**Kick-off: panel coupler for angle-polished MPO cables**

Builders of patch panels and fibre cassettes need a passive coupler that joins two multi-fibre MPO cable plugs through a panel. The plugs align the fibres with their own pins. Their end faces slope at 8 degrees and must meet flat, so a plug offered the wrong way up must be refused. The trade marks angle-polished ports green.

We plan 200,000 a year at a factory cost of $0.60, ready to ship.

**Plug interface, both ends (IEC 61754-7-1), in mm**
- Nose guide, gauged just behind the mouth: 9.6–9.7 × 5.0–5.1.
- Key slot: 3.4–3.6 wide, 5.7–5.9 over guide and slot.
- Latch hooks: 8.54–8.74 apart, with 45–48 degree catching faces 16.4–16.8 apart from port to port. They must pass a plug 9.59 wide.
- The plug's sliding sleeve needs a mouth of at least 12.6 × 7.8. Its bore is 10.85, and it reaches 1.4 past the catching faces.

**Panel**
- Cutouts run from 13.1 × 9.5 to 13.46 × 9.91 mm, in sheet 1.5 to 1.6 mm thick.
- The coupler goes in from the front and comes out again without tools. There is finger room behind the panel.
- Labels leave 17 mm of width in front.

**Loads and use**
- The plugs' springs load each port with 11.8 N for good, and a cable may be pulled with 33 N.
- Mating takes 30 N at most, 500 times.
- Indoors, -40 to 85 °C, 95% humidity.
- Both ports arrive closed against dust. They open by hand at 3 to 10 N and can be closed again.
- Shipping trays take 50 mm of length, closed ports included.

**Maker**
A small moulding and stamping shop with hand assembly. Its mould cores draw straight, and it won't force a stiff part off an undercut.

The designer's answer:

**What the two standards leave me**

The plug wants a mouth 12.6 × 7.8 mm and the tightest cutout is 13.1 × 9.5. If I make the body 13 × 9.4, it clears that cutout by 0.1 mm each way. The walls above and below the mouth are then 0.8 mm, but the sides are only 0.2 mm. I can't rely on filling a 0.2 mm skin, so I leave it out. Each narrow side gets a notch 3.2 mm high, as deep as the mouth. The side wall starts at the notch's edges, where the round mouth has drawn away and about 0.4 mm is left.

Each port carries 11.8 N from the springs plus 33 N from the cable, 44.8 N in all, or 22.4 N per hook. The spring share never lets go, even at 85 °C.

For the end faces to meet flat, one plug has to be turned over relative to the other. I put the key slot in the roof of the front port and in the floor of the rear one.

**Getting a hook off a straight core**

The hooks' catching faces look toward the coupler's middle, so a core has to reach them from there. In a one-piece housing that core would enter through the far port, whose own hooks stand 8.6 mm apart in a 9.62 mm guide. It can't pass them. A slide from the side doesn't help, because the arm stands between it and the face.

Separate latch inserts would solve this, but they add mouldings and hand steps that a $0.60 coupler can't spare. A housing split lengthwise at mid-height would put the seam through the arms and add weld scatter to a guide height with a 0.1 mm band. I split it across the middle instead. Each half then holds one complete port, formed by a core from the mouth and another from the joint.

The front half has a spigot 12.64 × 7.8 mm that enters the rear half by 1.5 mm. Its upper corners are R2 and its lower ones R0.8, so it goes in one way up and the key slots can't end up alike. An ultrasonic shear weld with 0.2 mm of bite joins them, with no screw or glue to buy, but the shop must be asked whether it has a welder. The weld line is about 38 mm long and bites over 0.55 mm past the spigot's chamfer, about 20 mm². At 44.8 N that is 2.2 MPa, against about 40 MPa for sound PBT in shear.

**The latch arms**

I set the catching faces 16.4 mm apart and 2.0 mm inside each end, which makes the body 20.4 mm long. The sleeve reaches 1.4 mm past the catch, or 3.4 mm deep, so the mouth's floor lies at 3.5.

Each arm is rooted 0.7 mm from the middle, which gives 7.5 mm to the catch. It is 2.5 mm high and about 0.73 mm thick at the root. A 9.59 mm plug spreads each hook by (9.59 - 8.6)/2 = 0.495 mm. As a plain beam, the strain is 1.5 × 0.73 × 0.495 / 7.5² = 1.0%. The R0.7 root fillet shortens the spring, so I expect about 1.1%, where the material should spring back from about 1.2%. The guide's sides are flat over the arms and their roots, so the whole inner face shares the bending.

With the largest plug, a hook bears on 2.5 × 0.495 mm, which gives 18 MPa at 22.4 N and 5 MPa under the springs alone. The neck behind the hook has about 1.3 mm², or 17 MPa in direct pull. The offset hook adds bending, and I estimate up to 77 MPa at the root fillet. PBT-GF30 bears about 130 MPa at room temperature but only about half that at 85 °C, so a full pull when hot may break an arm. The grade's hot data must rule that out, or a grade that is stronger when hot must be chosen. The arm tips lie within 10.8 mm, so the plug's sleeve closes over them and locks them.

ABS is the cheap choice, but 85 °C is close to where it softens, and these arms are loaded for good. I choose green PBT-GF30 for both halves. It also takes up little moisture.

**Holding on to the panel**

A screwed flange is out. With 17 mm in front and a 13.46 mm cutout, 1.77 mm is left on each side, less than an M2 screw. Moulded snap tongues also fail. Outside the arms' slots there is about 0.6 mm of wall, and a tongue 0.6 mm thick and 3.6 mm long, bent by 0.6, strains 1.5 × 0.6 × 0.6 / 3.6² = 4%.

So the spring is steel: a U of 0.18 mm stainless 301 in a groove round three sides of the front half. Its top edges bend into two slots, and the rear half shuts it in. A tongue on each side stands out 0.66 mm. The rear half has a rib on each side, 14.7 mm across, which stops on the panel's front. From rib to tongue tip there is 1.9 mm for the sheet.

**Closing the ports**

Film over the mouths would leave gum near the fibres and wouldn't go back on. I use a moulded PP plug that the port's own hooks hold. Swells on its nose spread each hook by 0.24 mm, and beads on two leaves grip in the guide. It has no key, so one mould serves both ports and it goes in either way up. Two ears fill the side notches. A crossbar at the end gives the fingers a hold. Each plug stands out 12.05 mm.

**Making and assembling it**

At 200,000 a year, moulds and a progressive die are justified. The housing halves part at mid-height, with draft on the long faces and in the guide. The front half needs two small slides for the clip's slots. Its gate sits in a pocket 0.3 mm deep under the spigot's end, so the vestige doesn't hold the joint open. The clip is stamped from coil and tumbled. The dust plug comes from a split mould and is stripped off the core of its nose. Nothing is bought in except material.

Assembly goes in this order: degate and clean the halves, slide the clip over the spigot and along its groove, set on the rear half and weld, blow clean, gauge both ports, then push in the dust plugs.

**Check against the brief**

- **Flat end faces, wrong way up refused:** met, with opposed key slots 3.5 wide (3.4–3.6) and 5.77 over the guide (5.7–5.9).
- **Green:** met.
- **Guide:** met, 9.62 × 5.02 on the land behind the mouth (9.6–9.7 × 5.0–5.1). Draft opens it to 9.70 × 5.10 at the middle. The largest plug has 0.03 mm clear, so the cores must be trimmed to size.
- **Hooks:** met at 8.6 apart (8.54–8.74). The 45 degree faces 16.4 apart are met on nominal sizes only, at the bottom of both bands (45–48, 16.4–16.8). Scatter will put some outside, so both must move toward mid-band.
- **Sleeve room:** met at 12.6 × 7.8 on the floor, with nothing to spare; trim the core to the plus side. A sleeve that reaches deeper than 3.5 mm won't go home. A deeper mouth would take the groove's floor from under the tongues' roots.
- **Cutouts:** met on nominal sizes. The 0.1 mm at the tightest leaves no margin beyond mould scatter, and there I expect the tongues to take a set, which is to be tested. As plain beams they strain 1.5 × 0.18 × 0.61 / 2.5² = 2.6%, and still 1.9% in the widest, while hard 301 springs back from about 0.7%. They must become both longer and thinner.
- **Sheet:** met, 1.9 mm of room for 1.6, and still about 1.75 while the tongues are pressed flat.
- **Cable pull:** to be tested. Before any set, the catch in the widest cutout is 0.43 mm a side when centred, but only 0.20 on one side if the body is pushed over. On a smooth panel the tongues have little reserve.
- **Mating at 30 N:** to be tested. I expect about 5 N from the arms and 12 N from the ferrule springs, plus the sleeve's own spring.
- **500 matings:** to be tested; 1.1% strain is close to the limit.
- **-40 to 85 °C, 95% humidity:** to be tested, with the springs' load on and a full cable pull at 85 °C.
- **Removal without tools:** to be tested. Pinching the tongues frees the coupler, but each is only about 2.5 × 3.1 mm and must go in almost flush for the tightest cutout.
- **Width and length:** met, 14.7 of 17 and 44.5 of 50 mm.
- **Dust:** met by a close fit, with gaps up to 0.1 mm when the plug is centred. It doesn't seal against water.
- **Opening at 3 to 10 N:** to be tested; I expect about 4 N.
- **$0.60:** not costed. The weld, the stamped clip and the single dust plug serve it, but the sum must be done before moulds are ordered.

The thin places are my main worry in moulding. The wall behind each front arm is 0.43 mm, and 0.21 mm is left at the notch edges under the clip. That is the skin I don't trust to fill, so the notches must be made higher, to start at a thicker wall. As one dust plug serves both ports, the rear notches and the plug's ears must follow. The core steel behind the arms is about 0.3 mm. The first shots need checking for shorts there, and spare cores should be kept.

design.py (build123d, millimetres) builds the pieces and their assembly, and ends with product, the parts list, where each made piece names the folder of its shop programs. Its other words: bodies: what moves as one, the first standing still; joins: how the copies of a body hold; joints: a tree, each at 0 in the pose drawn; after: joints that move first; holds_by: the pair that keeps a setting, or hand, or load; flexible: thin and springy; stops: copies that meet at the end of a range; order: each copy with the way it comes from, and how far; show: about six seconds of the product at work; comes_out: pulls right out; limbs: a latch, tab or flap that bends as part of its piece; yearly: how many are made in a year; spec: the ratings, loads, sizes and flows of such a product; aside: pushed off its place meanwhile; tools: tool points with their payload.

FILE: design.py
from math import radians, tan

from build123d import *


# Housing: SC simplex footprint, for cutouts from 13.1 x 9.5 to 13.46 x 9.91 in sheet 1.5 to 1.6 thick
LENGTH, WIDTH, HEIGHT = 20.4, 13, 9.4
DRAFT, FINE_DRAFT, EDGE_R = 1, 0.5, 0.2
RIB_SPAN, RIB_LENGTH, RIB_R = 14.7, 3, 0.7
NOTCH_HEIGHT = 3.2
GROOVE_LENGTH, GROOVE_DEPTH = 5.8, 0.18
GROOVE_UNDER = 0.3  # its depth across the underside
# The front is moulded apart and welded in at the ribs, with a seam across the top, so that cores can form the hooks from behind
SPIGOT_HEIGHT, SPIGOT_Z, SPIGOT_R, SPIGOT_KEY_R = 7.8, 0.15, 0.8, 2  # the larger upper corners let it in one way up
WELD_DEPTH, WELD_BITE, SPIGOT_LEAD = 0.8, 0.2, 0.25  # ultrasonic shear joint; the bite melts as the spigot goes home
SPIGOT_GAP = 0.15  # before the spigot's end, so that the halves seat at the seam alone
GATE_POCKET_WIDTH, GATE_POCKET_DEPTH = 2, 0.3  # under the spigot's end; sinks the gate's vestige

# MPO port to IEC 61754-7-1, opposed keys
MOUTH_D, MOUTH_HEIGHT, MOUTH_DEPTH, MOUTH_LEAD = 12.6, 7.8, 3.5, 0.1  # at its floor, which lies clear of a latched plug's sleeve
PASSAGE_D, PASSAGE_HEIGHT, PASSAGE_LEAD = 9.62, 5.02, 0.25  # on the land behind the mouth; the draft opens it by 0.08 toward the middle
PASSAGE_LAND, KEYWAY_WIDTH, KEYWAY_DEPTH = 1.9, 3.5, 0.75
HOOK_D, HOOK_Y = 8.6, 8.2  # between the hooks; where their holding faces begin
HOOK_LENGTH, HOOK_LAND, HOOK_LEAD = 1.35, 0.7, 0.55
TIP_D, TIP_BEVEL = 10.8, 0.4  # the cable plug's sleeve, 10.85 inside at least, cams the arms' tips shut and locks them
ARM_HEIGHT = 2.5
ARM_ROOT, ROOT_R, ARM_BACK, ARM_BEVEL, ARM_RAMP = 0.7, 0.7, 5.58, 0.6, 0.2
FLAT_HEIGHT = 4  # the passage's sides are flat over the arms and their roots, so that an arm's whole inner face shares the bending
SLOT_GAPS = 0.26, 0.31  # round an arm at its root and at the mouth's floor
SLOT_RISE, SLOT_RISE_WIDTH = 0.4, 10.6  # more room above and below the arms, where their roots' fillets run out
CORNER_INSET = 0.25  # the slot's square corners, which stiffen its core, stop short of its back

# Panel clip
STRIP = 0.18
WINDOW_Y, WINDOW_Z, WINDOW_LENGTH, WINDOW_HEIGHT, WINDOW_R = -6.4, -0.6, 4.2, 5.1, 0.45
TONGUE_HEIGHT, TONGUE_ANGLE, TONGUE_SLOPE, TONGUE_LAND, TONGUE_R = 3.1, 17, 1.9, 0.35, 0.3
KNEE_ANGLE = 10
BEND_R, CORNER_R, CLIP_PLAY = 0.75, 0.15, 0.05
LIP_Z, LIP_ANGLE, LIP_FLAT, LIP_ROOF = 3, 75, 0.2, 4.05  # bent-in edge, and the slot that it hooks into

# Dust plug
OVERALL = 44.5
SHOULDER_WIDTH, SHOULDER_HEIGHT, SHOULDER_LENGTH = 12.7, 7.7, 2.5
NECK_WIDTH, NECK_HEIGHT, FLARE_SIDE, FLARE_TOP = 7.9, 1.8, 5.2, 6.2
BAR_WIDTH, BAR_HEIGHT, BAR_LENGTH, BAR_R = 10.2, 3.8, 1.35, 0.4
CREST_R, BLEND_R = 0.3, 0.3
BOSS_D, BOSS_LENGTH = 12.5, 2
POCKET_D, POCKET_DEPTH = 11.5, 1.5
EAR_SPAN, EAR_LENGTH, EAR_PLAY = 12.9, 2.7, 0.1  # the pockets' walls run on as ears that shut the notches behind the boss
NOSE_D, NOSE_HEIGHT, NOSE_REACH = 9.4, 4.8, 7.4
HOLLOW_WIDTH, HOLLOW_HEIGHT = 6.4, 3.2
HOLLOW_END = 2.4  # cores out the shoulder
SLIT, BEVEL_LENGTH, BEVEL_DEPTH = 0.7, 1.3, 0.3
BEAD, BEAD_LENGTH = 0.3, 0.9  # on each leaf, which the guide passage bends in by 0.18 so that it grips
RELIEF, WALL_ROOT = 0.6, 1  # frees the nose's side walls inside the boss, so that their swells strip off the core
CHANNEL_HEIGHT, CHANNEL_TIP_D, SWELL_D = 3.1, 7.9, 9.08
WAIST_PLAY = 0.1  # round the seated hooks

END = LENGTH / 2
CATCH, FLOOR = END - HOOK_Y, END - MOUTH_DEPTH
GROOVE_X, GROOVE_Z = WIDTH / 2 - GROOVE_DEPTH, GROOVE_UNDER - HEIGHT / 2
CLIP_Y, CLIP_WIDTH = -(RIB_LENGTH + GROOVE_LENGTH) / 2, GROOVE_LENGTH - 2 * CLIP_PLAY
TONGUE_Y = WINDOW_Y + WINDOW_R
GRIP = (OVERALL - LENGTH) / 2
SEAM = Plane.XZ.offset(RIB_LENGTH / 2)
MOUTHS = [Location((0, y * END, 0), (y * 90, 0, 0)) for y in (-1, 1)]  # z points into the port; key up in front, down at the rear


def barrel(d, height, grow=0):
    """The MPO outline: a circle with two flats."""
    with BuildSketch(mode=Mode.PRIVATE) as outline:
        Circle(d / 2 + grow)
        Rectangle(2 * d, height + 2 * grow, mode=Mode.INTERSECT)
    return outline.sketch


def keyed(grow=0):
    """The guide passage's section, with its flats and its keyway."""
    with BuildSketch(mode=Mode.PRIVATE) as outline:
        add(barrel(PASSAGE_D, PASSAGE_HEIGHT, grow))
        Rectangle(PASSAGE_D + 2 * grow, FLAT_HEIGHT + 2 * grow)
        Rectangle(KEYWAY_WIDTH + 2 * grow, PASSAGE_HEIGHT / 2 + KEYWAY_DEPTH + grow, align=(Align.CENTER, Align.MAX))
    return outline.sketch


def drafted(width, angle):
    """A cross section of the housing's height, widest at the parting line."""
    with BuildSketch(mode=Mode.PRIVATE) as outline:
        Trapezoid(width, HEIGHT / 2, 90 - angle, align=(Align.CENTER, Align.MIN))
        mirror(about=Plane.XZ)
    return outline.sketch


def arm_band(gap=0):
    """The section across a port's two arms, whose backs are bevelled."""
    with BuildSketch(mode=Mode.PRIVATE) as outline:
        Rectangle(2 * (ARM_BACK + gap), ARM_HEIGHT + 2 * gap)
        chamfer(outline.vertices(), ARM_BEVEL + 0.6 * gap)
    return outline.sketch


def latch_arms():
    """A port's two arms. Each hook has a lead-in, a 45 degree holding face and a bevel for the cable plug's sleeve."""
    crest, outer = HOOK_D / 2, TIP_D / 2
    root, neck, tip = END - ARM_ROOT, MOUTH_DEPTH, CATCH - HOOK_LENGTH
    with BuildPart(mode=Mode.PRIVATE) as arms:
        extrude(arm_band(), root)
        with Locations((0, 0, root)):
            Box(WIDTH, HEIGHT, ARM_ROOT, align=(Align.CENTER, Align.CENTER, Align.MIN))
        fillet(arms.faces().filter_by(Plane.XY).sort_by(Axis.Z)[1].inner_wires()[0].edges(), ROOT_R)
        with BuildSketch(Plane.XZ):
            Polygon((crest, root), (crest, CATCH - HOOK_LAND), (crest + HOOK_LEAD, tip),
                    (outer - TIP_BEVEL, tip), (outer, tip + TIP_BEVEL), (outer, neck), (outer + ARM_RAMP * (root - neck), root), align=None)
        revolve(mode=Mode.INTERSECT)
        with BuildPart(mode=Mode.SUBTRACT), Locations((0, 0, CATCH)):  # holding faces, which run out in the flats
            Cone(crest, crest + END, END, align=(Align.CENTER, Align.CENTER, Align.MIN))
            Box(PASSAGE_D, HEIGHT, 2 * LENGTH, mode=Mode.INTERSECT)
    return arms.part


def passage():
    """The drafted length of the guide passage, from the housing's middle to the land."""
    length = FLOOR - PASSAGE_LAND
    with BuildPart(mode=Mode.PRIVATE) as room:
        loft([Plane.XY.offset(END - length) * keyed(), Plane.XY.offset(END) * keyed(length * tan(radians(FINE_DRAFT)))], ruled=True)
    return room.part


def port():
    """The room of one port, along z from the housing's end: mouth, notches, guide passage, keyway and the slots round the arms."""
    floor, flare = Plane.XY.offset(MOUTH_DEPTH), MOUTH_DEPTH * tan(radians(FINE_DRAFT))
    with BuildPart(mode=Mode.PRIVATE) as room:
        extrude(barrel(MOUTH_D, MOUTH_HEIGHT, flare), MOUTH_DEPTH, taper=FINE_DRAFT)
        extrude(barrel(MOUTH_D, MOUTH_HEIGHT, flare + MOUTH_LEAD), MOUTH_LEAD, taper=45)
        Box(RIB_SPAN, NOTCH_HEIGHT, MOUTH_DEPTH, align=(Align.CENTER, Align.CENTER, Align.MIN))
        extrude(floor * keyed(), PASSAGE_LAND)
        extrude(floor * barrel(PASSAGE_D, PASSAGE_HEIGHT, PASSAGE_LEAD), PASSAGE_LEAD, taper=45)
        for y, gap in zip((ARM_ROOT, FLOOR), SLOT_GAPS):
            with BuildSketch(Plane.XY.offset(END - y)):
                add(arm_band(gap))
                Rectangle(2 * (ARM_BACK + gap - CORNER_INSET), ARM_HEIGHT + 2 * gap)
                Rectangle(SLOT_RISE_WIDTH, ARM_HEIGHT + 2 * (gap + SLOT_RISE))
        loft(ruled=True)
        add(latch_arms(), mode=Mode.SUBTRACT)
        add(passage())  # its draft runs on over the arms, so that their roots have no step
    return room.part


def clip_line(out, lip_z=LIP_Z):
    """Half of the clip's U, from its middle to the bent-in edge; out is measured from its inner face."""
    with BuildLine(mode=Mode.PRIVATE) as line:
        base = Line((0, GROOVE_Z - out), (GROOVE_X - BEND_R, GROOVE_Z - out))
        corner = JernArc(base @ 1, (1, 0), BEND_R + out, 90)
        side = Line(corner @ 1, (GROOVE_X + out, lip_z))
        lip = JernArc(side @ 1, (0, 1), BEND_R + out, LIP_ANGLE)
        PolarLine(lip @ 1, LIP_FLAT, 90 + LIP_ANGLE)
    return line.wire()


def tongue_line():
    """The middle of a tongue's strip, from its root over the knee to its tip."""
    with BuildLine(mode=Mode.PRIVATE) as line:
        root = JernArc((GROOVE_X + STRIP / 2, TONGUE_Y), (0, 1), BEND_R + STRIP / 2, -TONGUE_ANGLE)
        slope = PolarLine(root @ 1, TONGUE_SLOPE, 90 - TONGUE_ANGLE)
        knee = JernArc(slope @ 1, slope % 1, BEND_R + STRIP / 2, KNEE_ANGLE)
        PolarLine(knee @ 1, TONGUE_LAND, 90 - TONGUE_ANGLE + KNEE_ANGLE)
    return line.wire()


def spigot(grow=0):
    """The section in which the housing's front enters the ribs."""
    with BuildSketch(mode=Mode.PRIVATE) as outline:
        with Locations((0, SPIGOT_Z)):
            Rectangle(2 * (GROOVE_X + grow), SPIGOT_HEIGHT + 2 * grow)
        fillet(outline.vertices().group_by(Axis.Y)[0], SPIGOT_R + grow)
        fillet(outline.vertices().group_by(Axis.Y)[-1], SPIGOT_KEY_R + grow)
    return outline.sketch


def body(keep):
    """The housing's outside, in front of the seam or behind it."""
    with BuildPart(mode=Mode.PRIVATE) as block:
        extrude(Plane.XZ * drafted(WIDTH, FINE_DRAFT), END, both=True)
        fillet([e for e in block.edges() if abs(e.center().Z) > HEIGHT / 3], EDGE_R)
        split(bisect_by=SEAM, keep=keep)
    return block.part


def make_housing():
    with BuildPart() as housing:
        add(body(Keep.BOTTOM))
        with BuildSketch(Plane.XZ) as ribs:
            add(drafted(RIB_SPAN, DRAFT))
            fillet([v for v in ribs.vertices() if abs(v.Y) > HEIGHT / 3], RIB_R)
        extrude(amount=RIB_LENGTH / 2, both=True)
        extrude(SEAM * spigot(-WELD_BITE), -RIB_LENGTH / 2 - SPIGOT_GAP, mode=Mode.SUBTRACT)
        extrude(SEAM * spigot(), WELD_DEPTH - RIB_LENGTH / 2, mode=Mode.SUBTRACT)
        with Locations(MOUTHS[1]):
            add(port(), mode=Mode.SUBTRACT)
    return housing.part


def make_housing_front():
    with BuildPart() as front:
        add(body(Keep.TOP))
        with BuildSketch(mode=Mode.PRIVATE) as seat:
            with BuildLine():
                inner = clip_line(0, LIP_Z - 2 * CLIP_PLAY)
                x, z, _ = inner @ 1
                add(inner)
                Polyline((x, z), (x - 2 * CLIP_PLAY, z), (x - 2 * CLIP_PLAY, LIP_ROOF), (WIDTH, LIP_ROOF), (WIDTH, HEIGHT), (0, HEIGHT), inner @ 0)
            make_face()
            mirror(about=Plane.YZ)
            add(drafted(2 * GROOVE_X, FINE_DRAFT), mode=Mode.INTERSECT)
        with BuildSketch(SEAM):  # clip groove
            Rectangle(RIB_SPAN, 2 * HEIGHT)
            add(seat.sketch, mode=Mode.SUBTRACT)
        extrude(amount=GROOVE_LENGTH, mode=Mode.SUBTRACT)
        extrude(Plane.XZ * spigot(), RIB_LENGTH / 2)
        chamfer(front.edges().group_by(Axis.Y)[-1], SPIGOT_LEAD)
        Box(GATE_POCKET_WIDTH, GATE_POCKET_DEPTH, HEIGHT / 2, align=(Align.CENTER, Align.MAX, Align.MAX), mode=Mode.SUBTRACT)
        with Locations(MOUTHS[0]):
            add(port(), mode=Mode.SUBTRACT)
    return front.part


def across_strip(edge):
    return edge.geom_type == GeomType.LINE and edge.length < 1.1 * STRIP


def make_panel_clip():
    inner, outer = clip_line(0), clip_line(STRIP)
    with BuildPart() as clip:
        with BuildSketch(Plane.XZ.offset(-CLIP_Y)):
            with BuildLine():
                add([inner, outer])
                Line(inner @ 0, outer @ 0)
                Line(inner @ 1, outer @ 1)
            make_face()
        extrude(amount=CLIP_WIDTH / 2, both=True)
        fillet(clip.edges().filter_by(across_strip).group_by(Axis.Z)[-1], CORNER_R)
        with BuildSketch(Plane.YZ):
            with Locations((WINDOW_Y, WINDOW_Z)):
                RectangleRounded(WINDOW_LENGTH, WINDOW_HEIGHT, WINDOW_R, align=(Align.MIN, Align.CENTER))
                Rectangle(WINDOW_R, TONGUE_HEIGHT + 2 * WINDOW_R, align=(Align.MIN, Align.CENTER), mode=Mode.SUBTRACT)
            with Locations((TONGUE_Y, WINDOW_Z)), GridLocations(0, TONGUE_HEIGHT + 2 * WINDOW_R, 1, 2):
                Circle(WINDOW_R)
        extrude(amount=WIDTH, mode=Mode.SUBTRACT)
        with BuildSketch(Plane.XY.offset(WINDOW_Z)):
            trace(tongue_line(), STRIP)
        extrude(amount=TONGUE_HEIGHT / 2, both=True)
        fillet(clip.edges().filter_by(across_strip).group_by(Axis.X)[-1], TONGUE_R)
        mirror(about=Plane.YZ)
    return clip.part


def channels():
    """The dust plug's room for the latch arms: a swell that spreads the hooks, a waist that they drop into, a pocket; and the relief."""
    bottom, rise, waist_end = POCKET_DEPTH - BOSS_LENGTH, (SWELL_D - HOOK_D) / 2, HOOK_LAND + WAIST_PLAY - CATCH
    crest, tip = (SWELL_D / 2, -CATCH - rise), (CHANNEL_TIP_D / 2, -NOSE_REACH)
    with BuildPart(mode=Mode.PRIVATE) as room:
        with BuildSketch():
            with BuildLine():
                TangentArc(crest, tip, tangent=(0, -1))
                Polyline(crest, (HOOK_D / 2, -CATCH), (HOOK_D / 2, waist_end), (SWELL_D / 2, waist_end + rise), (SWELL_D / 2, bottom),
                         (POCKET_D / 2, bottom), (POCKET_D / 2, -NOSE_REACH), tip)
            make_face()
        revolve(axis=Axis.Y)
        Box(WIDTH, LENGTH, CHANNEL_HEIGHT, mode=Mode.INTERSECT)
        with BuildSketch(Plane.XZ.offset(BOSS_LENGTH)):
            add(barrel(NOSE_D, NOSE_HEIGHT, RELIEF) - barrel(NOSE_D, NOSE_HEIGHT))
            Rectangle(HOLLOW_WIDTH - SLIT, HEIGHT, mode=Mode.SUBTRACT)
        extrude(amount=-BOSS_LENGTH - WALL_ROOT)
    return room.part


def hollow():
    """The room inside the dust plug's nose, and the slits that part its leaves from its side walls."""
    with BuildPart(mode=Mode.PRIVATE) as room:
        with BuildSketch():
            Rectangle(HOLLOW_WIDTH, HOLLOW_HEIGHT)
        extrude(amount=NOSE_REACH + HOLLOW_END, taper=FINE_DRAFT)
        with BuildSketch(), GridLocations(HOLLOW_WIDTH - SLIT, 0, 2, 1):
            Rectangle(SLIT, NOSE_HEIGHT + 2 * RELIEF)
        extrude(amount=NOSE_REACH + WALL_ROOT, taper=FINE_DRAFT)
    return Location((0, -NOSE_REACH, 0), (-90, 0, 0)) * room.part


def on_leaves(*corners):
    """A prism across each of the dust plug's leaves; its corners are measured from the leaf's outer tip."""
    with BuildPart(mode=Mode.PRIVATE) as prisms:
        with BuildSketch(Plane.YZ):
            with Locations((-NOSE_REACH, NOSE_HEIGHT / 2)):
                Polygon(*corners, align=None)
            mirror(about=Plane.XZ)
        extrude(amount=(HOLLOW_WIDTH - SLIT) / 2, both=True)
    return prisms.part


def flared(shoulder, neck, flare, start):
    """An outline of the dust plug's grip, along y: the shoulder, a hollow arc, the neck."""
    waist, middle = (neck / 2, SHOULDER_LENGTH + flare), GRIP - BAR_LENGTH / 2
    with BuildSketch(mode=Mode.PRIVATE) as outline:
        with BuildLine():
            block = Polyline((0, start), (shoulder / 2, start), (shoulder / 2, SHOULDER_LENGTH))
            TangentArc(waist, block @ 1, tangent=(0, -1))
            Polyline(waist, (neck / 2, middle), (0, middle))
            mirror(about=Plane.YZ)
        make_face()
        fillet(outline.vertices().group_by(Axis.Y)[1], CREST_R)
    return outline.sketch


def make_dust_plug():
    """The shoulder seats at y = 0; the nose points to -Y."""
    with BuildPart() as plug:
        extrude(flared(SHOULDER_WIDTH, NECK_WIDTH, FLARE_SIDE, -BOSS_LENGTH), SHOULDER_HEIGHT / 2, dir=(0, 0, 1), taper=DRAFT)
        mirror(about=Plane.XY)
        extrude(Rot(0, 90, 0) * flared(SHOULDER_HEIGHT, NECK_HEIGHT, FLARE_TOP, 0), WIDTH, both=True, mode=Mode.INTERSECT)
        fillet([e for e in plug.edges() if abs(e.center().X) > NECK_WIDTH / 3 and min(abs(v.Z) for v in e.vertices()) > NECK_HEIGHT / 3], EDGE_R)
        with BuildPart() as bar:
            with Locations((0, GRIP - BAR_LENGTH / 2, 0)):
                Box(BAR_WIDTH, BAR_LENGTH, BAR_HEIGHT)
            fillet(bar.edges(), BAR_R)
        fillet(plug.edges(Select.NEW), BLEND_R)
        extrude(Plane.XZ * barrel(BOSS_D, SHOULDER_HEIGHT), BOSS_LENGTH)
        for width, length in ((EAR_SPAN, EAR_LENGTH), (BOSS_D, MOUTH_DEPTH)):  # ears, whose tips step in to pass under the clip
            Box(width, length, NOTCH_HEIGHT - 2 * EAR_PLAY, align=(Align.CENTER, Align.MAX, Align.CENTER))
        extrude(Plane.XZ * barrel(NOSE_D, NOSE_HEIGHT), NOSE_REACH)
        toe, crest = (0, -BEVEL_DEPTH), (BEVEL_LENGTH, BEAD)
        add(on_leaves((0, 0), toe, crest), mode=Mode.SUBTRACT)  # lead-in
        add(on_leaves(toe, (BEVEL_LENGTH + BEAD_LENGTH, 0), crest))  # bead
        add([channels(), hollow()], mode=Mode.SUBTRACT)
    return plug.part


if __name__ == "__main__":
    dust_plug = make_dust_plug()
    assembly = Compound(children=[
        Location((0, 0, HEIGHT / 2)) * make_housing(),  # Housing-1
        Location((0, 0, HEIGHT / 2)) * make_housing_front(),  # Housing front-1
        Location((0, 0, HEIGHT / 2)) * make_panel_clip(),  # Panel clip-1
        Location((0, -END, HEIGHT / 2), (180, 0, 0)) * dust_plug,  # Dust plug-1
        Location((0, END, HEIGHT / 2)) * dust_plug,  # Dust plug-2
    ])

PORTS = [("front", -1, "Housing front-1", "Dust plug-1"), ("rear", 1, "Housing-1", "Dust plug-2")]
SIDES = [("left", -1), ("right", 1)]
PLUG_TRAVEL = 12
ARM_SWING = 4.5  # 0.53 at the hook, which lets the cable plug's widest ridge pass
DETENT_SWING = 2.1  # lets a dust plug's swells pass
TONGUE_SWING = 11  # lets the smallest panel cutout pass
FERRULE_FORCE, CABLE_PULL = 11.8, 33  # newtons, to IEC 61754-7-1 and TIA-568.3
HOOK_BEARING, TONGUE_TIP = (PASSAGE_D - HOOK_D) / 4, tongue_line() @ 1
STROKE = [(0, 0), (0.25, DETENT_SWING), (2, DETENT_SWING), (4.6, 0), (PLUG_TRAVEL, 0)]  # a dust plug's way out, and its latches' swing


def span(a, b):
    """The box between two opposite corners."""
    return [list(map(min, a, b)), list(map(max, a, b))]


def latches(end, angle):
    """Both latches of a port, spread by an angle."""
    return {f"{end} {side} latch": angle for side, x in SIDES}


product = {
    "name": "MPO fibre adapter",
    "yearly": 200000,
    "pieces": {
        # ABS neither fills the mouths' 0.8 walls nor bears the ferrule springs at 85 C, so the housing is PBT
        "Housing": {"folder": "housing", "material": "PBT-GF30", "finish": "#6fb077 plastic"},
        "Housing front": {"folder": "housing_front", "material": "PBT-GF30", "finish": "#6fb077 plastic"},
        "Panel clip": {"folder": "panel_clip", "material": "stainless spring steel 301", "finish": "stainless steel", "flexible": True},
        "Dust plug": {"folder": "dust_plug", "material": "PP", "finish": "#303038 plastic"},
    },
    "bodies": {"adapter": ["Housing-1", "Housing front-1", "Panel clip-1"], "front plug": ["Dust plug-1"], "rear plug": ["Dust plug-2"]},
    "joins": [["Housing front-1", "Housing-1", "weld"]],
    "joints": [{"name": f"{end} pull", "type": "slide", "on": "adapter", "moves": f"{end} plug", "at": [0, y * END, HEIGHT / 2], "axis": [0, y, 0],
                "range": [0, PLUG_TRAVEL], "comes_out": True,
                "after": latches(end, DETENT_SWING),  # the pull itself cams the latches open, and they spring back
                "holds_by": [plug, half]}  # its leaves grip in the passage, and the hooks stand behind its swells
               for end, y, half, plug in PORTS],
    "stops": [{"joint": f"{end} pull", "at": 0, "between": [plug, half]} for end, y, half, plug in PORTS],

    "limbs": [*({"name": f"{end} {side} latch", "of": half,
                 "box": span((x * (HOOK_D / 2 - 0.3), y * (ARM_ROOT + ROOT_R), -ARM_HEIGHT / 2 - 0.005),
                             (x * (ARM_BACK + 0.005), y * END, ARM_HEIGHT / 2 + 0.005)),
                 "at": [x * (PASSAGE_D / 2 + ARM_BACK) / 2, y * (ARM_ROOT + ROOT_R), 0], "axis": [0, 0, -x * y], "range": [0, ARM_SWING],
                 "after": {f"{end} pull": PLUG_TRAVEL}}
                for end, y, half, plug in PORTS for side, x in SIDES),
              *({"name": f"{side} tongue", "of": "Panel clip-1",
                 "box": span((x * (GROOVE_X - STRIP), WINDOW_Y, WINDOW_Z - TONGUE_HEIGHT / 2 - WINDOW_R),
                             (x * RIB_SPAN / 2, WINDOW_Y + WINDOW_LENGTH - WINDOW_R, WINDOW_Z + TONGUE_HEIGHT / 2 + WINDOW_R)),
                 "at": [x * (GROOVE_X + STRIP / 2), WINDOW_Y, 0], "axis": [0, 0, x], "range": [0, TONGUE_SWING]} for side, x in SIDES)],
    "order": [{"put": ["Housing front-1"]},
              {"put": ["Panel clip-1"], "from": [0, 1, 0], "travel": 8},  # over the spigot and along its groove; the ribs then shut it in
              {"put": ["Housing-1"], "from": [0, 1, 0], "travel": 5},
              *({"put": [plug], "from": [0, y, 0], "travel": PLUG_TRAVEL,
                 "aside": {f"{end} {side} latch": [x * (SWELL_D - HOOK_D) / 2, 0, 0] for side, x in SIDES}} for end, y, half, plug in PORTS)],
    "show": [{"move": {"left tongue": TONGUE_SWING, "right tongue": TONGUE_SWING}, "seconds": 0.6},
             {"move": {"left tongue": 0, "right tongue": 0}, "seconds": 0.4},
             *({"move": {"front pull": pull, "rear pull": pull, **latches("front", swing), **latches("rear", swing)}, "seconds": 0.6}
               for pull, swing in STROKE[1:] + STROKE[-2::-1])],
    "spec": {"size": [OVERALL, RIB_SPAN, HEIGHT], "grams": 3, "celsius": [-40, 85],
             "mates": [[half, "MPO adapter"] for end, y, half, plug in PORTS],
             # on the middle of each hook's holding face; the cable plug's sleeve takes the outward thrust
             "loads": [*({"on": half, "newtons": (FERRULE_FORCE + CABLE_PULL) / 2, "way": [0, y, 0],
                          "at": [x * (HOOK_D / 2 + HOOK_BEARING), y * (HOOK_Y - HOOK_BEARING), HEIGHT / 2]}
                         for end, y, half, plug in PORTS for side, x in SIDES),
                       # the panel's back on each tongue's tip, when the cable on the ribs' side is pulled
                       *({"on": "Panel clip-1", "newtons": CABLE_PULL / 2, "way": [0, -1, 0],
                          "at": [x * TONGUE_TIP.X, TONGUE_TIP.Y, HEIGHT / 2 + WINDOW_Z]} for side, x in SIDES)],
             "swap": {"pull": [0, 1, 0], "grip": "Housing-1", "tools": False,
                      "release": "right tongue"}},  # pinched together with the left one, behind the panel
}
